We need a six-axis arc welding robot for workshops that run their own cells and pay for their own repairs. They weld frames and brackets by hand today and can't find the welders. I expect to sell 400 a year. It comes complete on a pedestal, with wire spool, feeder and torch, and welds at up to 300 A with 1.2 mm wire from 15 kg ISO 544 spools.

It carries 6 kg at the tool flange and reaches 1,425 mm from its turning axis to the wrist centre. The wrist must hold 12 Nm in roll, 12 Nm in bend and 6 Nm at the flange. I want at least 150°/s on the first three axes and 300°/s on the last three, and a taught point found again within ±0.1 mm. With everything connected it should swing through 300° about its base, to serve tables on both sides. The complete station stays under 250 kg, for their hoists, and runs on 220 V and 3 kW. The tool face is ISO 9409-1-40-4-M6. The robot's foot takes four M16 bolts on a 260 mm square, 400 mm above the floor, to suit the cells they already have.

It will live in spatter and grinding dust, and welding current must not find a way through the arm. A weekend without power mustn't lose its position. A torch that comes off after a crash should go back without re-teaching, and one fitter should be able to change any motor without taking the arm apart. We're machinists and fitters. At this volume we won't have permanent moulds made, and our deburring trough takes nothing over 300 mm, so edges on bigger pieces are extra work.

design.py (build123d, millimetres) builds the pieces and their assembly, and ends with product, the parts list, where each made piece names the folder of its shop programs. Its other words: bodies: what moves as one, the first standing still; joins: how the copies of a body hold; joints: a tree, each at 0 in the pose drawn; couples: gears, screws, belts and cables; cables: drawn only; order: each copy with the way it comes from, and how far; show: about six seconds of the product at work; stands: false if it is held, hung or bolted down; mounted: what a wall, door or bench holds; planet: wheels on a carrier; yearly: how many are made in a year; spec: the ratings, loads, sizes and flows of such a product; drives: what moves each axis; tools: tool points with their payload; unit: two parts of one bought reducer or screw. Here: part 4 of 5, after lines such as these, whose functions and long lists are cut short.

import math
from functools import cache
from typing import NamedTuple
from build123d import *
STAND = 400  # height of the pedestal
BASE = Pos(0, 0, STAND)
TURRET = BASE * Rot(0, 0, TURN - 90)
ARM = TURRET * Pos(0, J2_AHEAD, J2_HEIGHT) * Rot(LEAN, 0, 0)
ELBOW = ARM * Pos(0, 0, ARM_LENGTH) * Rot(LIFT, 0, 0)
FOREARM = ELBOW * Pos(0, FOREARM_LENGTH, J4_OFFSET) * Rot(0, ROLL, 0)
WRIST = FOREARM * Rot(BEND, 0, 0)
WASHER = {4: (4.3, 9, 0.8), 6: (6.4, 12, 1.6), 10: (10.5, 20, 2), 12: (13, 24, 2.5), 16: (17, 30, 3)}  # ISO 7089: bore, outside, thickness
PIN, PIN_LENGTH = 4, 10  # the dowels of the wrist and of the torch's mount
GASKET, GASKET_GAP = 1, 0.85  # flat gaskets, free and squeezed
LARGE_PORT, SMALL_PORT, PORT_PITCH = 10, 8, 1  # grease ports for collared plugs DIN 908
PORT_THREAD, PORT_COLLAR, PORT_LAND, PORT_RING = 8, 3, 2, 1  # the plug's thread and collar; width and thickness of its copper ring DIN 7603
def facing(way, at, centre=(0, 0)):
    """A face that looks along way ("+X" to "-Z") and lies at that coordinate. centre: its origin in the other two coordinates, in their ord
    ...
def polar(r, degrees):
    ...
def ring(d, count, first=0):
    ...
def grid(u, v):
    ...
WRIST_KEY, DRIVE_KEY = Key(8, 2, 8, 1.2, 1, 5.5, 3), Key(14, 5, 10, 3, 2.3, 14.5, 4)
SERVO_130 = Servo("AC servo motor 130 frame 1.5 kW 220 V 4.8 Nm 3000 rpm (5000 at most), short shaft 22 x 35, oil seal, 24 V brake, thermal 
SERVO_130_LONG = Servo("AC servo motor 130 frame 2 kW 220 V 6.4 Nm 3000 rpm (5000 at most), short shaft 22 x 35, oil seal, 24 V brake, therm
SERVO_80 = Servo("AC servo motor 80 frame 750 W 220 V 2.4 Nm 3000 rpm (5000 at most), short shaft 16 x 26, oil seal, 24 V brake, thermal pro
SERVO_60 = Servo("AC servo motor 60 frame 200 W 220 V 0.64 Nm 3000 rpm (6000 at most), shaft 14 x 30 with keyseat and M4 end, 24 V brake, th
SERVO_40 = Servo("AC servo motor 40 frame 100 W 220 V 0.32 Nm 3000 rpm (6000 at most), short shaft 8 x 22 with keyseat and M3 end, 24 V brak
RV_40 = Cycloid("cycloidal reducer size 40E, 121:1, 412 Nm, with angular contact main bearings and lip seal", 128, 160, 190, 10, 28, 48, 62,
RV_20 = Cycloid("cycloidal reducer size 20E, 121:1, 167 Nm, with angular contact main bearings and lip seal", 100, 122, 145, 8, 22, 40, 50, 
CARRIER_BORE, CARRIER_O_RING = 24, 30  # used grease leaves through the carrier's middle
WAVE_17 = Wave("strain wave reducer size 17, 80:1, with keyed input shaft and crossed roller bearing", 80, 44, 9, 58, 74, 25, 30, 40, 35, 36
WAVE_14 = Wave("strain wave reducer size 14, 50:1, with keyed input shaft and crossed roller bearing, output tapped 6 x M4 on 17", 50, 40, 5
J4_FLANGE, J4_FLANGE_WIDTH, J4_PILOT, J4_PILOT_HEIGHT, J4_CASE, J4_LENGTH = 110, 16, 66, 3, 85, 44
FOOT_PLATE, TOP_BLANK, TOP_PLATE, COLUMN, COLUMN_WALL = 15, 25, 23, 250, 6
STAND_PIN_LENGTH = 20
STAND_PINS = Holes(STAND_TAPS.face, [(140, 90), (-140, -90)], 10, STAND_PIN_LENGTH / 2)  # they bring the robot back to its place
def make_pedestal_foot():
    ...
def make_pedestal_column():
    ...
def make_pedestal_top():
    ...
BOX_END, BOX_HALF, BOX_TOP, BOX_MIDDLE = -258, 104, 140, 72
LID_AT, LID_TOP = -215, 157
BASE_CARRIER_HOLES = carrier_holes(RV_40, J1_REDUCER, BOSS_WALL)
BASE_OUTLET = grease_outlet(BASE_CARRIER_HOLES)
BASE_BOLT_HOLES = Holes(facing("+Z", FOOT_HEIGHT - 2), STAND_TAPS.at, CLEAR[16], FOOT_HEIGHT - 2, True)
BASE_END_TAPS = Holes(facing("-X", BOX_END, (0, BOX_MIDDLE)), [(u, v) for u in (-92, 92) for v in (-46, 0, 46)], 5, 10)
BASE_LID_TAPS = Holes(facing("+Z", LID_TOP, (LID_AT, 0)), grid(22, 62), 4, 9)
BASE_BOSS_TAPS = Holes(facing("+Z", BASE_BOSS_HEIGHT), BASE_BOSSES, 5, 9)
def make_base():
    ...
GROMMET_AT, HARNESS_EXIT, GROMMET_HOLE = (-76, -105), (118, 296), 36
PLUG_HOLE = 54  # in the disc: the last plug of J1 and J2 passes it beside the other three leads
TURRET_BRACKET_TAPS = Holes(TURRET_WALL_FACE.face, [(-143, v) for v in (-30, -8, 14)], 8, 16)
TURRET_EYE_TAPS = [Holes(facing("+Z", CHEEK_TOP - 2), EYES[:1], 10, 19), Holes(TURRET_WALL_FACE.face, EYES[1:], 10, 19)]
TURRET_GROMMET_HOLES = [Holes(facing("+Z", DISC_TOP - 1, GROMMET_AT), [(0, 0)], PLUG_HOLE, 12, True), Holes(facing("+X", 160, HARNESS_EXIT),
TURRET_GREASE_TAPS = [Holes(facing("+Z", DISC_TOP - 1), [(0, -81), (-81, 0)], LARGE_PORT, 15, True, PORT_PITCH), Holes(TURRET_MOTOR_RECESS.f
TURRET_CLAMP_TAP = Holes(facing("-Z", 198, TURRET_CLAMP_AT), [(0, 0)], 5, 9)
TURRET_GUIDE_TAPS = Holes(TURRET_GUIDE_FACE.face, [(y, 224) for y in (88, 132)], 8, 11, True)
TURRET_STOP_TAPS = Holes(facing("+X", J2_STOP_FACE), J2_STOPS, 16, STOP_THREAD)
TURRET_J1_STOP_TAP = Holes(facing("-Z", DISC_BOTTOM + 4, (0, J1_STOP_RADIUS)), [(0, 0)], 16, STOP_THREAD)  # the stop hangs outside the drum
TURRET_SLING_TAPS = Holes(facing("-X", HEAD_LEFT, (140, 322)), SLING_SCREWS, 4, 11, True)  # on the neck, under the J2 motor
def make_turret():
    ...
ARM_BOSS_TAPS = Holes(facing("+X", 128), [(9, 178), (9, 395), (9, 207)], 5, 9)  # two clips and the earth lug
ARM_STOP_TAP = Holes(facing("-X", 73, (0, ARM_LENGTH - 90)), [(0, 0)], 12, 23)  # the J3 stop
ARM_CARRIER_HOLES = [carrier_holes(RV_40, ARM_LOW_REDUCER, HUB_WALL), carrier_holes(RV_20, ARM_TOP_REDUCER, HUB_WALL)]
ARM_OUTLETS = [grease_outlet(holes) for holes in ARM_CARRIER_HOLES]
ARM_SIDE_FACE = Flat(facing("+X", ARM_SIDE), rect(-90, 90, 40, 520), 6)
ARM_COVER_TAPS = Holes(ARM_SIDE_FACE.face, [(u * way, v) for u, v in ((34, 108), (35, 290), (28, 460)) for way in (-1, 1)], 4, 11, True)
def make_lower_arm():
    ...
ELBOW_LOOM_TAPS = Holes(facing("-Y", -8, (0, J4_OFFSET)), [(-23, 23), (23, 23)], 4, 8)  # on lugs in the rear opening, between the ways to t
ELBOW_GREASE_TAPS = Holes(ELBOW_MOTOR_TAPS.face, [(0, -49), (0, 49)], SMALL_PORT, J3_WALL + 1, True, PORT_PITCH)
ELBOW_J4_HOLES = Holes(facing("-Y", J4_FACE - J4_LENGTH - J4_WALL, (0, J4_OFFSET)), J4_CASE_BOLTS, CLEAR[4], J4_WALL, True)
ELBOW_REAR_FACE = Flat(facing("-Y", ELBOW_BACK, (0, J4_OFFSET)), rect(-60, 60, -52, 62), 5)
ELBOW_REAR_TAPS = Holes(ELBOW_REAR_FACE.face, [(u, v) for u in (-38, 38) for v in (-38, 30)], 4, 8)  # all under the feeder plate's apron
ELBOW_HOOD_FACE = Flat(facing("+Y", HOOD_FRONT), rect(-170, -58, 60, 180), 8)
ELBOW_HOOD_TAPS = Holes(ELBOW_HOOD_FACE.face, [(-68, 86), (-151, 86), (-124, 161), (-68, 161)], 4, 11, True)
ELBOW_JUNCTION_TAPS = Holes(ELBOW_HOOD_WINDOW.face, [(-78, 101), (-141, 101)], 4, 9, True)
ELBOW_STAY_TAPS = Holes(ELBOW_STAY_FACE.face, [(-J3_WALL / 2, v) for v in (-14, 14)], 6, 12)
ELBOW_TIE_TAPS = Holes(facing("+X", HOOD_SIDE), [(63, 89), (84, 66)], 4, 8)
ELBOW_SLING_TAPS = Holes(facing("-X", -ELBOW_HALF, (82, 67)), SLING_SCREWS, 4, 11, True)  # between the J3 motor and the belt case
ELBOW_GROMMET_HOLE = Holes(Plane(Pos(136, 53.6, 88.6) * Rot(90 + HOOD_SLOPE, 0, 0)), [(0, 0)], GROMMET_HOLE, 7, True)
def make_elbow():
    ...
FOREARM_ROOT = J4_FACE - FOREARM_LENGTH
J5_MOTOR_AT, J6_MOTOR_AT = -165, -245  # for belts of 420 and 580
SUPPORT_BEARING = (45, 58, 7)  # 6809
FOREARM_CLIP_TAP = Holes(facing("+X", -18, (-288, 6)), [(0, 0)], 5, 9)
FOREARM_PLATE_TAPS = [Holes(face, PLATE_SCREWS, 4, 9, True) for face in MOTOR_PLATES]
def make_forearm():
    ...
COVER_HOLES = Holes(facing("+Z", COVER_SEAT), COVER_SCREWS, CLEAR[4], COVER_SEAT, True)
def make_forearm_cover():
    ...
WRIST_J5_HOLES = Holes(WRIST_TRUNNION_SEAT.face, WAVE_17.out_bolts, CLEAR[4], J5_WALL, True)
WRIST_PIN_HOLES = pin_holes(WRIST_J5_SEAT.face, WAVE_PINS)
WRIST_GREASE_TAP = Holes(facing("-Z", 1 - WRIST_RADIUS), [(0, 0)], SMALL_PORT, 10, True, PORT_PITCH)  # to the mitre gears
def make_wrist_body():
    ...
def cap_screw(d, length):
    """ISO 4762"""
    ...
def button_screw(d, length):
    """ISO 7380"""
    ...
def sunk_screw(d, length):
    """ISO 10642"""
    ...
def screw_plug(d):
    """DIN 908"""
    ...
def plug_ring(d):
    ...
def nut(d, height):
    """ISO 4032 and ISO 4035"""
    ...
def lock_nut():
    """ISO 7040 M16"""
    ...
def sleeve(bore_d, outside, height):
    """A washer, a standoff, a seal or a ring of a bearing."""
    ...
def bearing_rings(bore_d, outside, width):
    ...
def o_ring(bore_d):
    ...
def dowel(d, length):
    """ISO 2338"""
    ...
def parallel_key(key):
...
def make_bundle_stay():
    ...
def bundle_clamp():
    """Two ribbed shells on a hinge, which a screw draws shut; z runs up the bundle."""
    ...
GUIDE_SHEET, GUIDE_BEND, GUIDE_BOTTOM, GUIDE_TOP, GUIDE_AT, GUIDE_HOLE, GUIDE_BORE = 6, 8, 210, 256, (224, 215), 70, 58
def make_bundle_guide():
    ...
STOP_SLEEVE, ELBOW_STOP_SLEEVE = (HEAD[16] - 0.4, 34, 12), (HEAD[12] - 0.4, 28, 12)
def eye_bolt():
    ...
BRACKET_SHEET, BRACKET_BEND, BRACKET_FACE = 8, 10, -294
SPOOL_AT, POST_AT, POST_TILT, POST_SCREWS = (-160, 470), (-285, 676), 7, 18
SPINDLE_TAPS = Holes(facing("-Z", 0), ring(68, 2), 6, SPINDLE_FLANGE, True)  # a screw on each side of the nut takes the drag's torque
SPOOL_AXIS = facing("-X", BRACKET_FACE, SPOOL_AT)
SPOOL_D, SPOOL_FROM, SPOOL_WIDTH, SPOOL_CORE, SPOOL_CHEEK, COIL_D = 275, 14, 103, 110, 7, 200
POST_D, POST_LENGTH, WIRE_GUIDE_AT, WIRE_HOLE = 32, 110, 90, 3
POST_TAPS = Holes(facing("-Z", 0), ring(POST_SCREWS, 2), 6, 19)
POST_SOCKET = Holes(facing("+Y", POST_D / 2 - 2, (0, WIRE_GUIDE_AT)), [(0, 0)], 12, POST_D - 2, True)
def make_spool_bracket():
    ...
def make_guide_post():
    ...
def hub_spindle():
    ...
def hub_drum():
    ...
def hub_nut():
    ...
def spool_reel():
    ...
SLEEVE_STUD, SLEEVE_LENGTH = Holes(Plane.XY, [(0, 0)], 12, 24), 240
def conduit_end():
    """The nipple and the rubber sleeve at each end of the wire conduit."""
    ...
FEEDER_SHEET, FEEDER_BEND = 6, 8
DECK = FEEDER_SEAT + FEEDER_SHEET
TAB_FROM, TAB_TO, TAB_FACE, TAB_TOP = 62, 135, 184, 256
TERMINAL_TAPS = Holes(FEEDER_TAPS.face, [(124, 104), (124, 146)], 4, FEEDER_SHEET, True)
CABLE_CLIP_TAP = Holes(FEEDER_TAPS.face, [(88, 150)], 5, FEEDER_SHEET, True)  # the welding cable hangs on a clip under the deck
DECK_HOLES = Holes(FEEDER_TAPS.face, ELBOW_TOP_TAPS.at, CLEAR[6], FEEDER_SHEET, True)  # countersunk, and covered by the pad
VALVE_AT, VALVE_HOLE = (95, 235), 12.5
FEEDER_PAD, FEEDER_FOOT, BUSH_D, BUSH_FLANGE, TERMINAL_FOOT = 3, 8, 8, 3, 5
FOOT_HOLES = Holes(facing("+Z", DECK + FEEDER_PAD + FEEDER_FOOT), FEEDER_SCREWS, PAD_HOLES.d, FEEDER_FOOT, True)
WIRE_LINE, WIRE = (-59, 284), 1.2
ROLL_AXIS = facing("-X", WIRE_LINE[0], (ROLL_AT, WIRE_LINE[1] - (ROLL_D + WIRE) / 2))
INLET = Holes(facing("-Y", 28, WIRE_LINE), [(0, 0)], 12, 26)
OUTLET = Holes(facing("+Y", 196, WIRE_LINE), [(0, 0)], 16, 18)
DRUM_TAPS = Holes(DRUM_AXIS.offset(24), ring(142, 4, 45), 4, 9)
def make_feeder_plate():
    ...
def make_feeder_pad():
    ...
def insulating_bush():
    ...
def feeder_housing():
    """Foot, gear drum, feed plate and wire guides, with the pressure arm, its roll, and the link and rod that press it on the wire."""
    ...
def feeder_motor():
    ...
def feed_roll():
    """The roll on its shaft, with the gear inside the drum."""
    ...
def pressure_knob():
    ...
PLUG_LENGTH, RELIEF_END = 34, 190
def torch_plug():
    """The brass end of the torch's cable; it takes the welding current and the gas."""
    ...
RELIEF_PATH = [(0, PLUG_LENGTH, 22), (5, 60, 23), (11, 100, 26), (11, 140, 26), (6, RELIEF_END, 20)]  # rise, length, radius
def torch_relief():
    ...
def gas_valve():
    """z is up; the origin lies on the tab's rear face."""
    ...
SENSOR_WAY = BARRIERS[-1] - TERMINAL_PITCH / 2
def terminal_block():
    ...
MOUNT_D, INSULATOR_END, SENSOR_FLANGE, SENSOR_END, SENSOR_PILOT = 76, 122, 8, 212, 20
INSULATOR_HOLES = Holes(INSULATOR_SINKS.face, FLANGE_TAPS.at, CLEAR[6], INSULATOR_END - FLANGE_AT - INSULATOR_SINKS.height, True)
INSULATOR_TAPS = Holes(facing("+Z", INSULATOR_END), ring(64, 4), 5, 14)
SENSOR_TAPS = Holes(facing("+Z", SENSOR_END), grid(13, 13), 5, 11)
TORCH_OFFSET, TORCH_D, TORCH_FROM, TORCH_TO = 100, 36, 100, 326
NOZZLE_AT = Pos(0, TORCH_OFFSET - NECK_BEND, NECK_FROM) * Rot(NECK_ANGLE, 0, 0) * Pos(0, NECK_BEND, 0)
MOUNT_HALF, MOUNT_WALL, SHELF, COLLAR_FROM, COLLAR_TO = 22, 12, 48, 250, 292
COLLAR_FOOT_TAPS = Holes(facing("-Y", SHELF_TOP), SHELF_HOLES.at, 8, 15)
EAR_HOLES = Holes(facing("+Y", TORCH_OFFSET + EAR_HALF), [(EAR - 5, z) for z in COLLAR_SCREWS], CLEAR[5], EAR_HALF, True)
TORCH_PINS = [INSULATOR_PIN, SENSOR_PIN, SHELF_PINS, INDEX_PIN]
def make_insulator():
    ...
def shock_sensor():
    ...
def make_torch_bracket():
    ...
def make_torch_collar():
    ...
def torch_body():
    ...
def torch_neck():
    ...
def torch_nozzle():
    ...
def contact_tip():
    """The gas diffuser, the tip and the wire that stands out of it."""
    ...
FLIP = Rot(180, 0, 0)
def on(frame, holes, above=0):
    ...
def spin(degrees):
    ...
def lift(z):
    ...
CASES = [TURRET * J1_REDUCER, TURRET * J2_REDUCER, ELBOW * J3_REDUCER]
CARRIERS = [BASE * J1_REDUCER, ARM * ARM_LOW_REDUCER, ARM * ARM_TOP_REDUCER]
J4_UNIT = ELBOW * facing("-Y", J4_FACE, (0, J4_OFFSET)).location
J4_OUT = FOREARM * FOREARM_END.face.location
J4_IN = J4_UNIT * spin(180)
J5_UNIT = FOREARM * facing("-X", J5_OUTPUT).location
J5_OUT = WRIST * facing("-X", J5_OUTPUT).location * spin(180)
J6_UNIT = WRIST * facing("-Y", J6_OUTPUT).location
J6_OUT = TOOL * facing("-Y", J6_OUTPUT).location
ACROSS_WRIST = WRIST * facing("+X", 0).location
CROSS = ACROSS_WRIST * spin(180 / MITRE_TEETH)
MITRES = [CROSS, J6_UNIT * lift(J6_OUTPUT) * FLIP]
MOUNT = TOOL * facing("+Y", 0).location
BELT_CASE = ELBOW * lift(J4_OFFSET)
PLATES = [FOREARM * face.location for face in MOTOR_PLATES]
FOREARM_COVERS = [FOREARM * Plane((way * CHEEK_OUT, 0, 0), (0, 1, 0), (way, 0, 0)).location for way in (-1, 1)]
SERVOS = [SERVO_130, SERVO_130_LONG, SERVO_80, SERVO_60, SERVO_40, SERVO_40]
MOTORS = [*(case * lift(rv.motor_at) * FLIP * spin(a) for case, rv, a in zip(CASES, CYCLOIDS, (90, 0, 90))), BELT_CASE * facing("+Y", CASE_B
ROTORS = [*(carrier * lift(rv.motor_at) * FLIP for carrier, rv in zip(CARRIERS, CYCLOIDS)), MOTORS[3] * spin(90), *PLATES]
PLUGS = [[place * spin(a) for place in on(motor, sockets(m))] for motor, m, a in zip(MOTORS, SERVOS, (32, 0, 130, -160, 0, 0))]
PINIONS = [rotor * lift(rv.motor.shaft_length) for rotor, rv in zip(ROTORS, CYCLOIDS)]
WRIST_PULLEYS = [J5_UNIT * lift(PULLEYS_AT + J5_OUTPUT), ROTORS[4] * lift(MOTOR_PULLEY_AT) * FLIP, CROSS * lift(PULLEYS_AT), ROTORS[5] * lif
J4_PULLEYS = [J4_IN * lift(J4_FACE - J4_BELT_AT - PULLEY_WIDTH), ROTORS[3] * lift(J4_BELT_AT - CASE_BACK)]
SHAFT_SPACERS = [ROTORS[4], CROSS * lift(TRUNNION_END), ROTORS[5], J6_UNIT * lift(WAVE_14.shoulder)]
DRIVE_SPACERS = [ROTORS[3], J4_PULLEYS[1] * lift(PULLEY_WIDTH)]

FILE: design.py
# The keys of the four wrist pulleys and the two mitre gears, and the faces that their end washers bear on.
WRIST_KEYS = [shaft * seat.face.location for shaft, seat in ((J5_UNIT, WRIST_KEY.seat(WAVE_17.shaft_end)), (ROTORS[4], WRIST_KEY.seat(SERVO_40.shaft_length)), (CROSS, CROSS_SHAFT_SEATS[1]),
                                                             (ROTORS[5], WRIST_KEY.seat(SERVO_40.shaft_length)), (CROSS, CROSS_SHAFT_SEATS[0]), (J6_UNIT, WRIST_KEY.seat(WAVE_14.shaft_end)))]
HUB_ENDS = [*(place * (lift(-PULLEY_RIM) * FLIP if k % 2 else lift(PULLEY_WIDTH)) for k, place in enumerate(WRIST_PULLEYS)), *(place * lift(MITRE_TOE) * FLIP for place in MITRES)]
DRIVE_KEY_AT, DRIVE_END = ROTORS[3] * DRIVE_KEY.seat(SERVO_60.shaft_length).face.location, DRIVE_SPACERS[1] * lift(DRIVE_SPACER[2])

CONNECTORS = [BASE * CONNECTOR_FACE.location * Pos(at, 0) for at in CONNECTORS_AT]
LID = BASE * BASE_LID_TAPS.face.location * lift(GASKET_GAP)
BOARD = LID * lift(COVER_SHEET - STANDOFF) * Rot(0, 180, 0)
REAR_COVER = ELBOW * ELBOW_REAR_FACE.face.location
SLING_PLATES = [TURRET * TURRET_SLING_TAPS.face.location, ELBOW * ELBOW_SLING_TAPS.face.location]
HOOD_COVER = ELBOW * ELBOW_HOOD_FACE.face.location * lift(GASKET_GAP)
JUNCTIONS = [ELBOW * Pos(*at, JUNCTION_SHELF) for _, at in JUNCTION.values()]
STOPS, J3_STOP = on(TURRET, TURRET_J1_STOP_TAP) + on(TURRET, TURRET_STOP_TAPS), on(ARM, ARM_STOP_TAP)[0]
GREASE_OUTLETS = [on(frame, holes)[0] for frame, holes in zip((BASE, ARM, ARM), (BASE_OUTLET, *ARM_OUTLETS))]
LARGE_PORTS, SMALL_PORTS = [place for holes in TURRET_GREASE_TAPS for place in on(TURRET, holes)], on(ELBOW, ELBOW_GREASE_TAPS) + on(WRIST, WRIST_GREASE_TAP)
BASE_CLIP = on(BASE, BASE_BOSS_TAPS)[0] * spin(-25)
EARTH_LUGS = [on(BASE, BASE_BOSS_TAPS)[1] * spin(180), on(ARM, ARM_BOSS_TAPS)[2] * spin(90), HOOD_COVER * Pos(*HOOD_EARTH) * FLIP * spin(180)]
TRUNK_CLIPS = [on(TURRET, TURRET_CLAMP_TAP)[0] * spin(-149), *(place * spin(180) for place in on(ARM, ARM_BOSS_TAPS)[:2])]
GUIDE_BUSH = TURRET * Pos(*GUIDE_AT, GUIDE_TOP)
CABLE_CLIP = on(ELBOW, CABLE_CLIP_TAP, -FEEDER_SHEET)[0] * FLIP * spin(180)
WRIST_CLIPS = [ELBOW * Pos(*LOOM_CLIP_AT, LOOM_SHELF) * FLIP, on(FOREARM, FOREARM_CLIP_TAP)[0] * spin(98)]
BUNDLE_CLAMP = ELBOW * CLAMP
GROMMETS = [on(TURRET, holes)[0] for holes in TURRET_GROMMET_HOLES]
HOOD_GROMMET = on(ELBOW, ELBOW_GROMMET_HOLE)[0]
REAR_GROMMET = REAR_COVER * Pos(*REAR_GROMMET_AT, COVER_SHEET)
SPOOL = TURRET * SPOOL_AXIS.location
GUIDE_POST = TURRET * facing("-X", BRACKET_FACE, POST_AT).location * spin(-POST_TILT)
CONDUIT_ENDS = [on(GUIDE_POST, POST_SOCKET)[0], on(ELBOW, INLET)[0]]
TORCH_PLUG = on(ELBOW, OUTLET)[0]
VALVE = ELBOW * Pos(VALVE_AT[0], TAB_FACE - FEEDER_SHEET, VALVE_AT[1])
FEED_ROLL = ELBOW * ROLL_AXIS.location


# ---------------------------------------------------------------- cable ways where a casting hides them
def way(body, frame, *points):
    return [(body, (frame * Pos(*point)).position) for point in points]


def round_base(r, degrees, z):
    return (*polar(r, degrees), z)


def headings(points):
    """The tangent of the circle through each point and its two neighbours."""
    chords = [b - a for (_, a), (_, b) in zip(points, points[1:])]
    return [v.normalized() for v in (chords[0], *(a.normalized() * b.length + b.normalized() * a.length for a, b in zip(chords, chords[1:])), chords[-1])]


def beside(points, side, u, v):
    """A way that keeps its place (u, v) in a loom; side is where u points at the start."""
    side, out = Vector(side), []
    for (body, point), heading in zip(points, headings(points)):
        side = (side - heading * side.dot(heading)).normalized()
        out.append((body, point + side * u + heading.cross(side) * v))
    return out


def wound(points, d, pitch):
    """A spiral of that diameter round a way, six points to a turn."""
    dense, heads = [], headings(points)
    for (first, a), (second, b), u, v in zip(points, points[1:], heads, heads[1:]):
        span = Edge.make_bezier(a, a + u * (b - a).length / 3, b - v * (b - a).length / 3, b)
        count = round(6 * span.length / pitch)
        dense += [(first if 2 * k < count else second, span @ (k / count)) for k in range(count)]
    strands = [beside(dense, (1, 0, 0), *at) for at in ring(d, 6)]
    return [strands[k % 6][k] for k in range(len(dense))]


def cable(d, finish, points):
    return {"d": d, "finish": finish, "through": [[body, list(point), list(heading)] for (body, point), heading in zip(points, headings(points))]}


def into(body, axis, socket):
    """The last two points of a motor's power lead (socket 0) or encoder lead (socket 1)."""
    plug = plug_of(SERVOS[axis - 1])
    return way(body, PLUGS[axis - 1][socket], (plug.outlet + 2, 0, plug.height), (plug.outlet, 0, plug.height))


# In the elbow, by axis and socket: from each trunk's end round to the underside of the junction, and from each plug on it to the rear grommet or the wrist's loom.
TAIL_WAYS = {
    (3, 0): [(140, 104, 97), (133, 118, 82), (115, 119, 71), (95, 111, 77)],
    (3, 1): [(136, 81, 97), (129, 94, 92), (122, 110, 86), (104, 118, 86)],
    (4, 0): [(146, 87, 104), (152, 105, 81), (137, 113, 65), (111, 111, 74)],
    (4, 1): [(140, 83, 96), (136, 96, 86), (127, 109, 78), (112, 120, 84)],
    (5, 0): [(121, 80, 120), (86, 84, 109), (74, 87, 73), (107, 105, 64)],
    (5, 1): [(148, 75, 102), (147, 93, 95), (136, 104, 88), (123, 115, 88)],
    (6, 0): [(99, 70, 136), (68, 91, 116), (83, 101, 83), (117, 99, 74)],
    (6, 1): [(144, 77, 101), (144, 92, 91), (139, 102, 84), (130, 115, 86)],
}
LEAD_WAYS = {
    (3, 0): [(82, 91, 158), (70, 72, 162), (58, 56, 153), (41, 41, 130), (9, 25, 118)],
    (3, 1): [(79, 107, 155), (64, 81, 150), (45, 60, 140), (26, 40, 131), (8, 18, 123)],
    (4, 0): [(96, 93, 154), (74, 74, 155), (50, 58, 146), (34, 40, 134), (18, 22, 127)],
    (4, 1): [(86, 106, 157), (65, 81, 157), (44, 59, 150), (23, 38, 142), (1, 17, 135)],
    (5, 0): [(112, 86, 157), (90, 63, 156), (64, 50, 149), (44, 35, 149), (11, 31, 148)],
    (5, 1): [(103, 107, 156), (85, 83, 163), (72, 59, 163), (50, 38, 156), (19, 33, 153)],
    (6, 0): [(108, 89, 162), (81, 66, 149), (56, 43, 140), (34, 31, 138), (15, 35, 134)],
    (6, 1): [(110, 108, 159), (90, 81, 161), (68, 55, 156), (36, 39, 153), (13, 35, 144)],
}
EARTH_WAYS = [[(79, 82, 116), (69, 80, 75), (89, 89, 61), (107, 94, 62), (127, 99, 70), (151, 116, 86)],
              [(121, 73, 119), (95, 83, 121), (78, 90, 103), (83, 97, 80), (105, 100, 66), (135, 105, 67)]]  # their loop lets the hood's cover be lifted off
# On from the rear grommet to the plugs of J3 and J4, and from the forearm's clip to those of J5 and J6.
REAR_WAYS = {
    (3, 0): [(-20, -65, 105), (-26, -84, 67), (-23, -96, 26), (-15, -106, -15), (-15, -114, -58), (-33, -101, -96), (-60, -68, -93), (-81, -40, -70)],
    (3, 1): [(-17, -59, 101), (-33, -79, 67), (-33, -94, 27), (-25, -102, -13), (-24, -108, -55), (-43, -97, -93), (-75, -66, -90), (-103, -38, -68)],
    (4, 0): [(-7, -44, 127), (-45, -54, 106), (-72, -15, 94)],
    (4, 1): [(-16, -43, 126), (-46, -60, 110), (-73, -39, 95)],
}
WRIST_WAYS = {
    (5, 0): [(5, -243, 34), (11, -219, 37), (14, -208, 31)],
    (5, 1): [(6, -256, 31), (20, -232, 37), (33, -212, 35)],
    (6, 0): [(-9, -261, 25), (-13, -238, 37), (-15, -220, 35)],
    (6, 1): [(-16, -261, 28), (-25, -241, 36), (-34, -221, 36)],
}


def harness():
    black, insert = "black rubber", BOX_END - GASKET_GAP - CONNECTOR_PLATE + INSERT_DEPTH
    from_insert = lambda y, z: way("frame", BASE, (insert, y, z), (insert + 5, y, z))
    on_elbow = lambda *points: way("elbow", ELBOW, *points)
    # Through the base in a rolling loop, clipped once to the base and once to the turret.
    turn_back = [round_base(124, 100 - 23 * math.sin(math.radians(a)), 96 - 50 * math.cos(math.radians(a))) for a in range(0, 181, 45)]
    loop = [*way("frame", BASE, (-164, 2, 52), (-112, 15, 46)), *way("frame", BASE_CLIP, clip_centre(LOOM_CLIP)), *way("frame", BASE, round_base(114, 122, 46), *turn_back[:3]),
            *way("turret", TURRET, *turn_back[3:], round_base(124, 128, 146), round_base(124, 160, 146), round_base(124, 188, 146))]
    cables = []
    for axis, socket, d, (u, v) in four_leads(1, LARGE_LEADS):
        x, y = GROMMET_AT[0] + u, GROMMET_AT[1] + v
        in_loom = beside(loop, (0, 1, 0), *((math.copysign(13.5, -v), 0) if socket else (math.copysign(6, -v), 6)))
        rise = way("turret", TURRET, (x - 14, y + 12, 166), (x, y, 204), (x, y, 210), (x, y, 226), (x, y, 230))
        to_plug = {1: ([(-87, -111, 254), (-93, -112, 274), (-88, -113, 292)], [(-76, -102, 260), (-101, -100, 296), (-98, -110, 326)]),
                   2: ([(-82, -86, 284), (-137, -35, 302), (-183, 52, 318)], [(-98, -92, 283), (-171, -42, 305), (-224, 49, 313)])}[axis][socket]
        cables.append(cable(d, black, from_insert(-CONNECTORS_AT[1 - socket], BOX_MIDDLE + 12 * axis) + in_loom + rise + way("turret", TURRET, *to_plug) + into("turret", axis, socket)))
    # Two trunks, power and signals, go on through the turret's cheek and the lower arm into the elbow's hood. There each parts into four tails, which hang in a loop under the junction.
    onward = [*way("turret", TURRET, *(round_base(124 - 2 * k, 228 + 34 * k, 146 + 12 * k) for k in range(3))), *way("turret", TRUNK_CLIPS[0], clip_centre(TRUNK_CLIP)),
              *way("turret", TURRET, (120, -16, 206), (115, 29, 247), (111, 71, 279), (130, 104, 291), (160, *HARNESS_EXIT), (191, 123, 304), (211, 143, 331), (207, 181, 377)),
              *way("arm", ARM, (190, -4, -30), (160, 0, 24), (146, -4, 90)), *(way("arm", clip, clip_centre(TRUNK_CLIP))[0] for clip in TRUNK_CLIPS[1:]), *way("arm", ARM, (138, -5, 470), (140, -6, 525)),
              *on_elbow((160, -10, 2), (167, 4, 40), (150, 27, 64))]  # it bows outward, over the wall of the arm's scoop when J3 is raised
    through_hood = lambda at: way("elbow", HOOD_GROMMET, *((*at, z) for z in (7, 4, -5, -9)))
    in_hood = lambda at, z: ELBOW_GROMMET_HOLE.face.from_local_coords((*at, z))
    for socket, ((_, at), y, u) in enumerate(zip(HOOD_LEADS, CONNECTORS_AT, (-6, 6))):
        cables.append(cable(TRUNK_D, black, from_insert(y, BOX_MIDDLE - 12) + beside(loop, (0, 1, 0), u, -6) + beside(loop + onward, (0, 1, 0), u, 0)[len(loop):] + through_hood(at)))
        for axis, (du, dv) in enumerate(grid(2.5, 2.5), 3):
            core, (housing, place) = (at[0] + du, dv), JUNCTION[axis, socket]
            end = JUNCTION_SHELF - housing.below
            cables.append(cable(TAIL_D[LEADS[axis][socket]], black, on_elbow(in_hood(core, -9), in_hood(core, -10), *TAIL_WAYS[axis, socket], (*place, end - 1), (*place, end))))
    cables += [cable(SLEEVE_D, "black fabric", sleeved) for sleeved in (onward[8:14], onward[17:] + through_hood((0, 0))[:2])]  # sleeves over the trunks, where they cross J2 and J3

    def from_junction(axis, socket, loom):
        housing, place = JUNCTION[axis, socket]
        top = JUNCTION_SHELF + housing.above
        return on_elbow((*place, top), (*place, top + 1), *LEAD_WAYS[axis, socket]) + loom

    # From the junction to J3 and J4 through the rear cover, and to J5 and J6 through the hollow J4 reducer, from clip to clip.
    to_rear = way("elbow", REAR_GROMMET, (0, 0, 7), (0, 0, 3), (0, 0, -5), (0, 0, -7))
    in_clip = lambda body, clip: [way(body, clip * Pos(0, y), clip_centre(WRIST_LOOM_D))[0] for y in (7, 5, -5, -7)]
    to_wrist = [*in_clip("elbow", WRIST_CLIPS[0]), *way("forearm", FOREARM, (0, FOREARM_ROOT - 60, 0), (0, FOREARM_ROOT, 0), (0, FOREARM_ROOT + 24, 0), (-4, -380, 4)), *in_clip("forearm", WRIST_CLIPS[1])]
    cables.append(cable(WRIST_LOOM_D, "black fabric", to_wrist))
    for axis, socket, d, (u, v) in four_leads(3, SMALL_LEADS):
        cables.append(cable(d, "dark grey rubber", from_junction(axis, socket, beside(to_rear, (1, 0, 0), u, -v)[::-1]) + on_elbow(*REAR_WAYS[axis, socket]) + into("elbow", axis, socket)))
    for axis, socket, d, (u, v) in four_leads(5, 3):
        cables.append(cable(d, black, from_junction(axis, socket, beside(to_wrist, (1, 0, 0), u, v)) + way("forearm", FOREARM, *WRIST_WAYS[axis, socket]) + into("forearm", axis, socket)))
    battery = way("frame", BASE, (LID_AT, BOARD_SOCKET, 142), (LID_AT, BOARD_SOCKET, 133), (LID_AT - 4, -16, 108), (LID_AT - 8, 26, 102)) + from_insert(48, 104)[::-1]
    to_lug = lambda body, lug: way(body, lug, (LUG_END + 6, 0, 2.6), (LUG_END, 0, 2.6))
    to_hood_lug = lambda at, points: on_elbow(in_hood(at, -9), in_hood(at, -10), *points) + way("elbow", EARTH_LUGS[2], (LUG_END + 1, 0, 2.6), (LUG_END, 0, 2.6))
    along_trunks = beside(loop + onward, (0, 1, 0), 0, -8)[-6:] + through_hood(HOOD_LEADS[2][1])[:-1]
    earths = [from_insert(-48, 38) + way("frame", BASE, (-190, -50, 33)) + to_lug("frame", EARTH_LUGS[0]), to_hood_lug(HOOD_LEADS[0][1], EARTH_WAYS[0]),
              to_lug("arm", EARTH_LUGS[1])[::-1] + way("arm", ARM, (130, 6, 260), (127, -10, 305), (135, -20, 355)) + along_trunks + to_hood_lug(HOOD_LEADS[2][1], EARTH_WAYS[1])]
    return [*cables, cable(4, "red plastic", battery), *(cable(EARTH_D, "#9acd32 plastic", earth) for earth in earths)]


def welding_dress():
    black, x, z = "black rubber", *WIRE_LINE
    floor = lambda *points: way("frame", Pos(), *points)
    wire = way("turret", SPOOL, (*polar(COIL_D / 2, 0), WIRE_GUIDE_AT), (COIL_D / 2 + 1, 10, WIRE_GUIDE_AT)) + way("turret", CONDUIT_ENDS[0], (0, 0, -45), (0, 0, -SLEEVE_STUD.depth))
    conduit = [*way("turret", CONDUIT_ENDS[0], (0, 0, SLEEVE_LENGTH), (0, 0, SLEEVE_LENGTH + 10)), *way("turret", TURRET, (-350, -332, 1044)),
               *way("elbow", BASE, (-264, -346, 1146), (-155, -364, 1220), (-59, -374, 1246), (63, -366, 1236), (174, -342, 1189), (299, -305, 1088), (381, -280, 943), (418, -280, 789), (406, -300, 666),
                    (362, -345, 560), (296, -410, 494), (196, -480, 468), (89, -545, 500), (6, -596, 575), (-42, -630, 668), (-58, -626, 748)),
               *way("elbow", CONDUIT_ENDS[1], (0, 0, SLEEVE_LENGTH + 10), (0, 0, SLEEVE_LENGTH))]
    # The torch cable swings wide round the wrist, in bends of about R 95; J5 and J6 take their slack from that bow.
    torch = [*way("elbow", TORCH_PLUG, (0, RELIEF_PATH[-1][0], RELIEF_END), (0, RELIEF_PATH[-1][0] - 1, RELIEF_END + 8)), *way("elbow", BASE, (-27, -236, 1375)),
             *way("forearm", BASE, (65, -219, 1402), (159, -196, 1417), (209, -118, 1441), (181, -30, 1469)),
             *way("tool", MOUNT, (-91, 80, 4), (-32, 95, 27), (0, TORCH_OFFSET, TORCH_FROM - 4), (0, TORCH_OFFSET, TORCH_FROM))]
    bundle = [*way("elbow", BUNDLE_CLAMP, (0, 0, CLAMP_HALF), (0, 0, -CLAMP_HALF), (0, 0, -CLAMP_HALF - 2)), *way("arm", BASE, (116, -225, 544), (159, -135, 470), (204, -43, 466), (227, 17, 476)), *way("turret", BASE, (258, 172, 386)),
              *way("turret", GUIDE_BUSH, (0, 0, 14), (0, 0, -24)), *way("turret", BASE, (227, 215, 60), (247, 212, -160)), *floor((380, 220, 66), (600, 200, 28), (760, 20, 28), (700, -200, 28), (760, -420, 28))]
    leave = lambda u, v: way("elbow", BUNDLE_CLAMP, (u, v, CLAMP_HALF - 10), (u, v, CLAMP_HALF))
    on_elbow = lambda *points: way("elbow", ELBOW, *points)
    return [
        cable(WIRE, "copper", wire), cable(12, black, conduit), cable(28, black, torch), cable(4, "black plastic", wound(torch[1:7], 27, 24)),  # the rib of its spiral guard
        cable(BUNDLE_D, "dark grey fabric", bundle),
        cable(14, "#e8502e rubber", leave(3, -12) + on_elbow((82, -80, 118), (94, -37, 211), (104, 48, 230)) + way("elbow", VALVE, (0, -50, 0), (0, -42, 0))),
        cable(8, black, way("elbow", VALVE, (0, 30, 0), (0, 40, 0)) + on_elbow((85, 254, 246), (52, 272, 292), (3, 259, 318)) + way("elbow", TORCH_PLUG, (-32, 8, 31), (-19, 2, 28))),
        cable(WELDING_CABLE_D, "dark grey rubber", leave(-12, 0) + on_elbow((50, -90, 90), (67, -32, 166), (71, 43, 187))
              + [way("elbow", CABLE_CLIP * Pos(0, y), clip_centre(WELDING_CABLE_D))[0] for y in (-20, 0, 20)] + on_elbow((62, 210, 206), (26, 231, 240)) + way("elbow", TORCH_PLUG, (-40, -17, 21), (-22, -4, 13))),
        cable(7, black, leave(15, -4) + on_elbow((81, -89, 83), (89, -42, 148), (129, 4, 183), (150, 52, 206), (149, 94, 216), (132, 117, 217))),
        cable(5, black, on_elbow((116, 113, 217), (108, 112, 218), (80, 100, 232), (54, 92, 240), (40, 92, 240))),
        cable(4, black, on_elbow((116, 129, 217), (108, 129, 217), (88, 126, 222), (71, 132, 233)) + way("elbow", VALVE, (-29, -32, 2), (-29, -30, 2))),
        cable(4, black, on_elbow((120, SENSOR_WAY, 221), (120, SENSOR_WAY, 232), (122, 156, 262), (90, 200, 282), (14, 262, 274), (-30, 350, 268)) + beside(torch[2:-2], (0, 0, -1), 16, 0)
              + way("tool", MOUNT, (30, 92, 76), (52, 62, 126), (44, 44, 148), (32.5, 32.5, 150))),
        *(cable(d, black, way("frame", place, (0, 0, GLAND_END), (0, 0, GLAND_END + 1)) + floor(*points)) for d, place, points in (
            (22, CONNECTORS[1], [(-450, -48, 464), (-496, -48, 410), (-528, -48, 266), (-570, -48, 90), (-700, -48, 11), (-860, -48, 11)]),
            (17, CONNECTORS[0], [(-440, 48, 466), (-472, 48, 420), (-484, 48, 270), (-514, 48, 80), (-620, 48, 9), (-860, 48, 9)]))),
    ]


if __name__ == "__main__":
    large, small = RV_40, RV_20
    support, shaft_bearing = bearing_rings(*SUPPORT_BEARING), bearing_rings(*SHAFT_BEARING)
    large_pinion, wrist_pulley, motor_plate, forearm_cover = make_large_pinion(), make_wrist_pulley(), make_motor_plate(), make_forearm_cover()
    shaft_spacer, washer, pin = make_shaft_spacer(), make_end_washer(), dowel(PIN, PIN_LENGTH)
    assembly = Compound(children=[
        Pos() * make_pedestal_foot(),  # Pedestal foot-1
        lift(FOOT_PLATE) * make_pedestal_column(),  # Pedestal column-1
        lift(STAND - TOP_PLATE) * make_pedestal_top(),  # Pedestal top-1
        BASE * make_base(),  # Base-1
        TURRET * make_turret(),  # Turret-1
        ARM * make_lower_arm(),  # Lower arm-1
        ELBOW * make_elbow(),  # Elbow housing-1
        FOREARM * make_forearm(),  # Forearm-1
        WRIST * make_wrist_body(),  # Wrist body-1
        *[place * sleeve(*WASHER[16]) for place in on(BASE, BASE_BOLT_HOLES)],  # Foot washer
        *[place * cap_screw(16, 60) for place in on(BASE, BASE_BOLT_HOLES, WASHER[16][2])],  # Foot bolt
        *[place * dowel(STAND_PINS.d, STAND_PIN_LENGTH) for place in on(lift(STAND - TOP_PLATE), STAND_PINS, -STAND_PINS.depth)],  # Foot dowel

        *[place * reducer_case(large) for place in CASES[:2]],  # Large reducer case
        *[place * reducer_carrier(large) for place in CARRIERS[:2]],  # Large reducer carrier
        *[frame * place * reducer_crank(large) for frame in CARRIERS[:2] for place in crank_places(large)],  # Large reducer crank
        *[frame * place * sleeve(*main_bearing(large)[0]) for frame in CASES[:2] for place in main_bearing(large)[1]],  # Large reducer bearing
        *[frame * lift(large.front) * reducer_seal(large) for frame in CASES[:2]],  # Large reducer seal
        *[frame * lift(large.flange_to + 4 + GROOVE_WIDTH / 2) * o_ring(large.body - 3) for frame in CASES[:2]],  # Large case O-ring
        *[place * cap_screw(8, 35) for frame in CASES[:2] for place in on(frame, case_holes(large))],  # Large case screw
        *[place * cap_screw(12, 40) for place in on(BASE, BASE_CARRIER_HOLES)],  # Base carrier screw
        *[place * sleeve(*WASHER[12]) for place in on(ARM, ARM_CARRIER_HOLES[0])],  # Shoulder carrier washer
        *[place * cap_screw(12, 35) for place in on(ARM, ARM_CARRIER_HOLES[0], WASHER[12][2])],  # Shoulder carrier screw
        CASES[2] * reducer_case(small),  # Small reducer case-1
        CARRIERS[2] * reducer_carrier(small),  # Small reducer carrier-1
        *[CARRIERS[2] * place * reducer_crank(small) for place in crank_places(small)],  # Small reducer crank
        *[CASES[2] * place * sleeve(*main_bearing(small)[0]) for place in main_bearing(small)[1]],  # Small reducer bearing
        CASES[2] * lift(small.front) * reducer_seal(small),  # Small reducer seal-1
        CASES[2] * lift(small.flange_to + 4 + GROOVE_WIDTH / 2) * o_ring(small.body - 3),  # Small case O-ring-1
        *[place * cap_screw(6, 30) for place in on(CASES[2], case_holes(small))],  # Small case screw
        *[place * sleeve(*WASHER[10]) for place in on(ARM, ARM_CARRIER_HOLES[1])],  # Elbow carrier washer
        *[place * cap_screw(10, 30) for place in on(ARM, ARM_CARRIER_HOLES[1], WASHER[10][2])],  # Elbow carrier screw
        *[place * lift(PORT_RING) * screw_plug(LARGE_PORT) for place in LARGE_PORTS],  # Large grease plug
        *[place * lift(PORT_RING) * screw_plug(SMALL_PORT) for place in SMALL_PORTS[:2]],  # Small grease plug
        *[place * lift(PORT_RING) * screw_plug(LARGE_PORT) for place in GREASE_OUTLETS],  # Outlet plug
        *[place * plug_ring(LARGE_PORT) for place in LARGE_PORTS + GREASE_OUTLETS],  # Large sealing ring
        *[place * plug_ring(SMALL_PORT) for place in SMALL_PORTS],  # Small sealing ring
        *[place * lift(GROOVE_DEPTH - CORD / 2) * o_ring(CARRIER_O_RING) for place in CARRIERS],  # Carrier O-ring
        *[place * cap_screw(16, 25) for place in STOPS],  # Stop screw
        *[place * lift(16 - STOP_SLEEVE[2]) * sleeve(*STOP_SLEEVE) for place in STOPS],  # Stop sleeve
        J3_STOP * cap_screw(12, 20),  # Elbow stop screw-1
        J3_STOP * sleeve(*ELBOW_STOP_SLEEVE),  # Elbow stop sleeve-1

        MOTORS[0] * motor_housing(SERVO_130),  # Turret motor housing-1
        MOTORS[0] * motor_winding(SERVO_130),  # Turret motor stator-1
        ROTORS[0] * motor_rotor(SERVO_130),  # Turret motor rotor-1
        *[MOTORS[0] * place * sleeve(*SERVO_130.bearing) for place in motor_bearings(SERVO_130)],  # Turret motor bearing
        MOTORS[0] * motor_brake(SERVO_130),  # Turret motor brake-1
        MOTORS[0] * motor_encoder(SERVO_130),  # Turret motor encoder-1
        MOTORS[0] * lift(-1) * FLIP * oil_seal(SERVO_130),  # Turret motor seal-1
        MOTORS[1] * motor_housing(SERVO_130_LONG),  # Shoulder motor housing-1
        MOTORS[1] * motor_winding(SERVO_130_LONG),  # Shoulder motor stator-1
        ROTORS[1] * motor_rotor(SERVO_130_LONG),  # Shoulder motor rotor-1
        *[MOTORS[1] * place * sleeve(*SERVO_130_LONG.bearing) for place in motor_bearings(SERVO_130_LONG)],  # Shoulder motor bearing
        MOTORS[1] * motor_brake(SERVO_130_LONG),  # Shoulder motor brake-1

        MOTORS[1] * motor_encoder(SERVO_130_LONG),  # Shoulder motor encoder-1
        MOTORS[1] * lift(-1) * FLIP * oil_seal(SERVO_130_LONG),  # Shoulder motor seal-1
        *[place * lift(CORD / 2 - GROOVE_DEPTH) * o_ring(SERVO_130.pilot + 3) for place in MOTORS[:2]],  # Large motor O-ring
        *[place * cap_screw(8, 25) for frame in MOTORS[:2] for place in on(frame, flange_holes(SERVO_130))],  # Large motor screw
        *[place * large_pinion for place in PINIONS[:2]],  # Large pinion
        *[place * lift(LARGE_PINION.teeth_to) * cap_screw(6, 50) for place in PINIONS[:2]],  # Large pinion screw
        MOTORS[2] * motor_housing(SERVO_80),  # Elbow motor housing-1
        MOTORS[2] * motor_winding(SERVO_80),  # Elbow motor stator-1
        ROTORS[2] * motor_rotor(SERVO_80),  # Elbow motor rotor-1
        *[MOTORS[2] * place * sleeve(*SERVO_80.bearing) for place in motor_bearings(SERVO_80)],  # Elbow motor bearing
        MOTORS[2] * motor_brake(SERVO_80),  # Elbow motor brake-1
        MOTORS[2] * motor_encoder(SERVO_80),  # Elbow motor encoder-1
        MOTORS[2] * lift(-1) * FLIP * oil_seal(SERVO_80),  # Elbow motor seal-1
        MOTORS[2] * lift(CORD / 2 - GROOVE_DEPTH) * o_ring(SERVO_80.pilot + 3),  # Small motor O-ring-1
        *[place * cap_screw(5, 16) for place in on(MOTORS[2], flange_holes(SERVO_80))],  # Small motor screw
        PINIONS[2] * make_small_pinion(),  # Small pinion-1
        PINIONS[2] * lift(SMALL_PINION.teeth_to) * cap_screw(5, 40),  # Small pinion screw-1
        MOTORS[3] * motor_housing(SERVO_60),  # Roll motor housing-1
        MOTORS[3] * motor_winding(SERVO_60),  # Roll motor stator-1
        ROTORS[3] * motor_rotor(SERVO_60),  # Roll motor rotor-1
        *[MOTORS[3] * place * sleeve(*SERVO_60.bearing) for place in motor_bearings(SERVO_60)],  # Roll motor bearing
        MOTORS[3] * motor_brake(SERVO_60),  # Roll motor brake-1
        MOTORS[3] * motor_encoder(SERVO_60),  # Roll motor encoder-1
        *[place * cap_screw(4, 20) for place in on(MOTORS[3], flange_holes(SERVO_60))],  # Roll motor screw
        *[place * sleeve(*WASHER[4]) for place in on(BELT_CASE, CASE_MOTOR_SCREWS)],  # Roll motor washer
        *[place * nut(4, 3.2) for place in on(BELT_CASE, CASE_MOTOR_SCREWS, WASHER[4][2])],  # Roll motor nut
        *[place * motor_housing(SERVO_40) for place in MOTORS[4:]],  # Wrist motor housing
        *[place * motor_winding(SERVO_40) for place in MOTORS[4:]],  # Wrist motor stator
        *[place * motor_rotor(SERVO_40) for place in ROTORS[4:]],  # Wrist motor rotor
        *[frame * place * sleeve(*SERVO_40.bearing) for frame in MOTORS[4:] for place in motor_bearings(SERVO_40)],  # Wrist motor bearing
        *[place * motor_brake(SERVO_40) for place in MOTORS[4:]],  # Wrist motor brake
        *[place * motor_encoder(SERVO_40) for place in MOTORS[4:]],  # Wrist motor encoder
        *[place * cap_screw(4, 10) for frame in PLATES for place in on(frame, flange_holes(SERVO_40))],  # Wrist motor screw
        *[power * motor_plug(M23_PLUG) for power, _ in PLUGS[:2]],  # Large motor plug
        *[signal * motor_plug(M23_PLUG) for _, signal in PLUGS[:2]],  # Large encoder plug
        *[power * motor_plug(M12_PLUG) for power, _ in PLUGS[2:]],  # Small motor plug
        *[signal * motor_plug(M12_PLUG) for _, signal in PLUGS[2:]],  # Small encoder plug

        J4_UNIT * j4_case(),  # Roll reducer case-1
        J4_OUT * j4_output(),  # Roll reducer output-1
        J4_IN * j4_input(),  # Roll wave generator-1
        J4_OUT * lift(J4_FLANGE_WIDTH - J4_BEARING[2]) * sleeve(*J4_BEARING),  # Roll reducer bearing-1
        J4_OUT * make_guide_tube(),  # Guide tube-1
        *[place * cap_screw(4, 20) for place in on(J4_OUT, J4_OUT_HOLES)],  # Roll output screw
        *[place * cap_screw(4, 20) for place in on(ELBOW, ELBOW_J4_HOLES)],  # Roll case screw
        J4_PULLEYS[0] * make_hollow_pulley(),  # Hollow pulley-1
        J4_PULLEYS[1] * make_drive_pulley(),  # Drive pulley-1
        *[place * make_drive_spacer() for place in DRIVE_SPACERS],  # Drive spacer
        DRIVE_KEY_AT * parallel_key(DRIVE_KEY),  # Drive key-1
        DRIVE_END * make_drive_washer(),  # Drive washer-1
        DRIVE_END * lift(DRIVE_WASHER[2]) * sunk_screw(4, 12),  # Drive pulley screw-1
        *[place * cap_screw(3, 14) for place in on(J4_PULLEYS[0], PULLEY_HOLES)],  # Roll pulley screw
        J4_PULLEYS[0] * belt(HOLLOW_PULLEY, DRIVE_PULLEY, J4_CENTRES),  # Roll belt-1
        BELT_CASE * make_belt_case(),  # Belt case-1
        *[place * cap_screw(5, 16) for place in on(BELT_CASE, CASE_FOOT_HOLES)],  # Belt case screw
        BELT_CASE * CASE_FACE.location * make_belt_lid(),  # Belt lid-1
        *[place * button_screw(4, 8) for place in on(BELT_CASE, CASE_LID_TAPS, COVER_SHEET)],  # Belt lid screw

        J5_UNIT * wave_case(WAVE_17),  # Bend reducer case-1
        J5_OUT * wave_output(WAVE_17),  # Bend reducer output-1
        J5_UNIT * wave_input(WAVE_17),  # Bend wave generator-1
        J5_UNIT * lift(10) * sleeve(*wave_bearing(WAVE_17)),  # Bend reducer bearing-1
        *[place * cap_screw(3, 12) for place in on(J5_UNIT, wave_case_holes(WAVE_17))],  # Bend case screw
        *[place * cap_screw(4, 14) for place in on(WRIST, WRIST_J5_HOLES)],  # Bend output screw
        *[place * pin for place in on(WRIST, WRIST_PIN_HOLES, -WRIST_PIN_HOLES.depth)],  # Bend dowel
        J6_UNIT * wave_case(WAVE_14),  # Twist reducer case-1
        J6_OUT * wave_output(WAVE_14),  # Twist reducer output-1
        J6_UNIT * wave_input(WAVE_14),  # Twist wave generator-1
        J6_UNIT * lift(10) * sleeve(*wave_bearing(WAVE_14)),  # Twist reducer bearing-1
        *[place * cap_screw(3, 12) for place in on(J6_UNIT, wave_case_holes(WAVE_14))],  # Twist case screw
        *[place * pin for place in on(MOUNT, FLANGE_PIN_HOLES, -FLANGE_PIN_HOLES.depth - PIN_LENGTH / 2)],  # Twist dowel
        SMALL_PORTS[2] * lift(PORT_RING) * screw_plug(SMALL_PORT),  # Wrist grease plug-1
        ACROSS_WRIST * make_trunnion(),  # Trunnion-1
        ACROSS_WRIST * lift(TRUNNION_END) * make_trunnion_cap(),  # Trunnion cap-1
        *[place * cap_screw(3, 25) for place in on(ACROSS_WRIST, TRUNNION_HOLES, TRUNNION_CAP)],  # Trunnion screw
        ACROSS_WRIST * lift(SUPPORT_AT) * support[0],  # Support bearing inner ring-1
        ACROSS_WRIST * lift(SUPPORT_AT) * support[1],  # Support bearing outer ring-1
        CROSS * make_cross_shaft(),  # Cross shaft-1
        *[CROSS * lift(z) * shaft_bearing[0] for z in SHAFT_BEARINGS_AT],  # Shaft bearing inner ring
        *[CROSS * lift(z) * shaft_bearing[1] for z in SHAFT_BEARINGS_AT],  # Shaft bearing outer ring
        *[place * mitre_gear() for place in MITRES],  # Mitre gear
        *[place * lift(END_WASHER[2]) * sunk_screw(3, 10) for place in HUB_ENDS[4:]],  # Mitre gear screw
        CROSS * lift(MITRE_END) * make_gear_spacer(),  # Gear spacer-1
        *[place * shaft_spacer for place in SHAFT_SPACERS],  # Shaft spacer
        *[place * wrist_pulley for place in WRIST_PULLEYS],  # Wrist pulley
        *[place * parallel_key(WRIST_KEY) for place in WRIST_KEYS],  # Wrist key
        *[place * washer for place in HUB_ENDS],  # End washer
        *[place * lift(END_WASHER[2]) * sunk_screw(3, 10) for place in HUB_ENDS[:4]],  # Wrist pulley screw
        WRIST_PULLEYS[0] * belt(WRIST_PULLEY, WRIST_PULLEY, -J5_MOTOR_AT),  # Bend belt-1
        FOREARM * facing("+X", PULLEYS_AT).location * spin(180) * belt(WRIST_PULLEY, WRIST_PULLEY, -J6_MOTOR_AT),  # Twist belt-1
        *[place * motor_plate for place in PLATES],  # Motor plate
        *[place * cap_screw(4, 12) for holes in FOREARM_PLATE_TAPS for place in on(FOREARM, holes, MOTOR_PLATE)],  # Motor plate screw
        *[place * forearm_cover for place in FOREARM_COVERS],  # Forearm cover
        *[place * cap_screw(4, 12) for frame in FOREARM_COVERS for place in on(frame, COVER_HOLES)],  # Forearm cover screw
        MOUNT * make_tool_flange(),  # Tool flange-1
        *[place * cap_screw(4, 10) for place in on(MOUNT, FLANGE_HOLES)],  # Tool flange screw

        BASE * CONNECTOR_FACE.location * lift(-CONNECTOR_PLATE) * make_connector_plate(),  # Connector plate-1
        BASE * BASE_END_TAPS.face.location * make_connector_gasket(),  # Connector gasket-1
        *[place * cap_screw(5, 14) for place in on(BASE, BASE_END_TAPS, GASKET_GAP + CONNECTOR_PLATE)],  # Connector plate screw
        *[place * connector_socket() for place in CONNECTORS],  # Connector socket
        *[place * connector_hood() for place in CONNECTORS],  # Connector hood
        *[place * connector_gland() for place in CONNECTORS],  # Connector gland
        *[frame * Pos(*at, SOCKET_FLANGE) * cap_screw(4, 10) for frame in CONNECTORS for at in SOCKET_SCREWS],  # Connector screw
        LID * make_battery_lid(),  # Battery lid-1
        LID * lift(-GASKET_GAP) * make_lid_gasket(),  # Lid gasket-1
        *[place * button_screw(4, 10) for place in on(BASE, BASE_LID_TAPS, GASKET_GAP + COVER_SHEET)],  # Battery lid screw
        *[LID * Pos(*at, COVER_SHEET) * FLIP * sleeve(3, STANDOFF_HOLE, STANDOFF) for at in BOARD_SCREWS],  # Standoff
        BOARD * make_backup_board(),  # Back-up board-1
        *[BOARD * Pos(*at, BOARD_THICK) * cap_screw(3, 6) for at in BOARD_SCREWS],  # Board screw
        *[place * earth_lug() for place in EARTH_LUGS],  # Earth lug
        *[place * lift(LUG_THICK) * cap_screw(5, 8) for place in EARTH_LUGS[:2]],  # Earth screw
        HOOD_COVER * Pos(*HOOD_EARTH, COVER_SHEET) * button_screw(5, 10),  # Hood earth screw-1
        EARTH_LUGS[2] * lift(LUG_THICK) * nut(5, 4.7),  # Hood earth nut-1
        *[on(TURRET, holes)[0] * spin(30) * eye_bolt() for holes in TURRET_EYE_TAPS],  # Eye bolt
        BASE_CLIP * p_clip(LOOM_CLIP),  # Loom clip-1
        *[place * p_clip(TRUNK_CLIP) for place in TRUNK_CLIPS],  # Trunk clip
        CABLE_CLIP * p_clip(WELDING_CABLE_D),  # Cable clip-1
        *[place * p_clip(WRIST_LOOM_D) for place in WRIST_CLIPS],  # Wrist loom clip
        *[place * lift(CLIP_TAB) * cap_screw(5, 8) for place in (BASE_CLIP, *TRUNK_CLIPS, CABLE_CLIP, WRIST_CLIPS[1])],  # Clip screw
        ELBOW * make_loom_bracket(),  # Loom bracket-1
        *[place * cap_screw(4, 8) for place in on(ELBOW, ELBOW_LOOM_TAPS, COVER_SHEET)],  # Loom bracket screw
        WRIST_CLIPS[0] * lift(CLIP_TAB) * button_screw(5, 10),  # Loom clip screw-1
        WRIST_CLIPS[0] * lift(-COVER_SHEET) * FLIP * nut(5, 4.7),  # Loom clip nut-1
        ELBOW * make_bundle_stay(),  # Bundle stay-1
        *[place * cap_screw(6, 16) for place in on(ELBOW, ELBOW_STAY_TAPS, STAY_SHEET)],  # Bundle stay screw
        BUNDLE_CLAMP * bundle_clamp(),  # Bundle clamp-1
        *[place * cap_screw(6, 16) for place in on(BUNDLE_CLAMP, CLAMP_FOOT_TAPS, STAY_SHEET)],  # Clamp foot screw
        on(BUNDLE_CLAMP, CLAMP_EAR_HOLE)[0] * cap_screw(6, 20),  # Bundle clamp screw-1
        TURRET * make_bundle_guide(),  # Bundle guide-1
        *[place * cap_screw(8, 16) for place in on(TURRET, TURRET_GUIDE_TAPS, GUIDE_SHEET)],  # Bundle guide screw
        GUIDE_BUSH * grommet(GUIDE_HOLE, GUIDE_SHEET, 8, [(GUIDE_BORE, (0, 0))], lip=True),  # Guide bush-1
        GROMMETS[0] * grommet(PLUG_HOLE, 6, 10, four_leads(1, LARGE_LEADS)),  # Turret grommet-1
        GROMMETS[1] * grommet(GROMMET_HOLE, 6, 10, [(SLEEVE_D, (0, 0))]),  # Trunk grommet-1
        HOOD_GROMMET * grommet(GROMMET_HOLE, 5, 4, HOOD_LEADS),  # Hood grommet-1
        ARM * ARM_SIDE_FACE.face.location * make_arm_cover(),  # Arm cover-1
        *[place * button_screw(4, 8) for place in on(ARM, ARM_COVER_TAPS, COVER_SHEET)],  # Arm cover screw
        REAR_COVER * make_rear_cover(),  # Rear cover-1
        *[place * button_screw(4, 8) for place in on(ELBOW, ELBOW_REAR_TAPS, COVER_SHEET)],  # Rear cover screw
        REAR_GROMMET * grommet(REAR_GROMMET_HOLE, COVER_SHEET, 3, four_leads(3, SMALL_LEADS), lip=True),  # Rear grommet-1
        HOOD_COVER * make_hood_cover(),  # Hood cover-1
        HOOD_COVER * lift(-GASKET_GAP) * make_hood_gasket(),  # Hood gasket-1
        *[place * button_screw(4, 10) for place in on(ELBOW, ELBOW_HOOD_TAPS, GASKET_GAP + COVER_SHEET)],  # Hood cover screw
        ELBOW * ELBOW_TIE_TAPS.face.location * make_tie_plate(),  # Tie plate-1
        *[place * button_screw(4, 8) for place in on(ELBOW, ELBOW_TIE_TAPS, COVER_SHEET)],  # Tie plate screw
        *[place * sling_plate() for place in SLING_PLATES],  # Sling plate
        *[place * button_screw(4, 8) for frame, holes in ((TURRET, TURRET_SLING_TAPS), (ELBOW, ELBOW_SLING_TAPS)) for place in on(frame, holes, COVER_SHEET)],  # Sling plate screw
        ELBOW * make_junction_bracket(),  # Junction bracket-1
        *[place * cap_screw(4, 8) for place in on(ELBOW, ELBOW_JUNCTION_TAPS, COVER_SHEET)],  # Junction screw
        JUNCTIONS[0] * inline_socket(HEAVY_INLINE),  # Junction heavy socket-1
        JUNCTIONS[0] * inline_plug(HEAVY_INLINE),  # Junction heavy plug-1
        *[place * inline_socket(POWER_INLINE) for place in JUNCTIONS[1:4]],  # Junction power socket
        *[place * inline_plug(POWER_INLINE) for place in JUNCTIONS[1:4]],  # Junction power plug
        *[place * inline_socket(ENCODER_INLINE) for place in JUNCTIONS[4:]],  # Junction encoder socket
        *[place * inline_plug(ENCODER_INLINE) for place in JUNCTIONS[4:]],  # Junction encoder plug

        TURRET * make_spool_bracket(),  # Spool bracket-1
        *[place * cap_screw(8, 20) for place in on(TURRET, TURRET_BRACKET_TAPS, BRACKET_SHEET)],  # Spool bracket screw
        SPOOL * hub_spindle(),  # Hub spindle-1
        SPOOL * hub_drum(),  # Hub drum-1
        SPOOL * lift(SPOOL_FROM + SPOOL_WIDTH) * hub_nut(),  # Hub nut-1
        SPOOL * lift(-BRACKET_SHEET) * FLIP * sleeve(*WASHER[16]),  # Spindle washer-1
        SPOOL * lift(-BRACKET_SHEET - WASHER[16][2]) * FLIP * lock_nut(),  # Spindle nut-1
        *[place * sleeve(*WASHER[6]) for place in on(SPOOL, SPINDLE_TAPS, BRACKET_SHEET)],  # Hub washer
        *[place * cap_screw(6, 16) for place in on(SPOOL, SPINDLE_TAPS, BRACKET_SHEET + WASHER[6][2])],  # Hub screw
        SPOOL * lift(SPOOL_FROM) * spool_reel(),  # Spool-1
        SPOOL * lift(SPOOL_FROM + SPOOL_CHEEK) * sleeve(SPOOL_CORE, COIL_D, SPOOL_WIDTH - 2 * SPOOL_CHEEK),  # Wire coil-1
        GUIDE_POST * make_guide_post(),  # Guide post-1
        *[place * cap_screw(6, 25) for place in on(GUIDE_POST, POST_TAPS, BRACKET_SHEET)],  # Guide post screw
        *[place * conduit_end() for place in CONDUIT_ENDS],  # Conduit end
        ELBOW * make_feeder_plate(),  # Feeder plate-1
        *[place * sunk_screw(6, 16) for place in on(ELBOW, DECK_HOLES)],  # Feeder plate screw
        ELBOW * lift(DECK) * make_feeder_pad(),  # Feeder pad-1
        ELBOW * feeder_housing(),  # Feeder housing-1
        ELBOW * feeder_motor(),  # Feeder motor-1
        FEED_ROLL * feed_roll(),  # Feed roll-1
        *[place * cap_screw(4, 10) for place in on(ELBOW, DRUM_TAPS, 3)],  # Feeder motor screw
        ELBOW * pressure_knob(),  # Pressure knob-1
        *[place * insulating_bush() for place in on(ELBOW, FOOT_HOLES)],  # Feeder bush
        *[place * cap_screw(6, 20) for place in on(ELBOW, FOOT_HOLES, BUSH_FLANGE)],  # Feeder screw
        VALVE * gas_valve(),  # Gas valve-1
        VALVE * facing("+Y", FEEDER_SHEET).location * nut(12, 6),  # Valve nut-1
        ELBOW * terminal_block(),  # Terminal block-1
        *[place * cap_screw(4, 10) for place in on(ELBOW, TERMINAL_TAPS, TERMINAL_FOOT)],  # Terminal screw
        TORCH_PLUG * torch_plug(),  # Torch plug-1
        TORCH_PLUG * torch_relief(),  # Torch cable sleeve-1
        on(MOUNT, FLANGE_DOWEL, -FLANGE_DOWEL.depth)[0] * dowel(DOWEL, 12),  # Flange dowel-1
        *[place * pin for holes in TORCH_PINS for place in on(MOUNT, holes, -holes.depth)],  # Torch dowel
        MOUNT * make_insulator(),  # Insulator-1
        *[place * sleeve(*WASHER[6]) for place in on(MOUNT, INSULATOR_HOLES)],  # Insulator washer
        *[place * cap_screw(6, 20) for place in on(MOUNT, INSULATOR_HOLES, WASHER[6][2])],  # Insulator screw
        MOUNT * shock_sensor(),  # Shock sensor-1
        *[place * cap_screw(5, 20) for place in on(MOUNT, INSULATOR_TAPS, SENSOR_FLANGE)],  # Sensor screw
        MOUNT * make_torch_bracket(),  # Torch bracket-1
        *[place * cap_screw(5, 20) for place in on(MOUNT, SENSOR_TAPS, MOUNT_WALL)],  # Torch bracket screw
        MOUNT * torch_body(),  # Torch body-1
        MOUNT * torch_neck(),  # Torch neck-1
        MOUNT * NOZZLE_AT * torch_nozzle(),  # Gas nozzle-1
        MOUNT * NOZZLE_AT * contact_tip(),  # Contact tip-1
        MOUNT * make_torch_collar(),  # Torch collar-1
        *[place * cap_screw(8, 25) for place in on(MOUNT, COLLAR_FOOT_TAPS, MOUNT_WALL)],  # Torch collar screw
        *[place * cap_screw(5, 20) for place in on(MOUNT, EAR_HOLES)],  # Torch clamp screw
    ])


# ---------------------------------------------------------------- parts list
BLUE, BLACK, STEEL, DARK_STEEL, ALUMINIUM = "#0878cf paint", "black paint", "steel", "blackened steel", "aluminium"
S235, A356, ALLOY, C45, GEAR_STEEL, NBR = "mild steel S235", "aluminium A356", "aluminium 6061-T6", "steel C45", "case-hardening steel 16MnCr5", "rubber NBR"
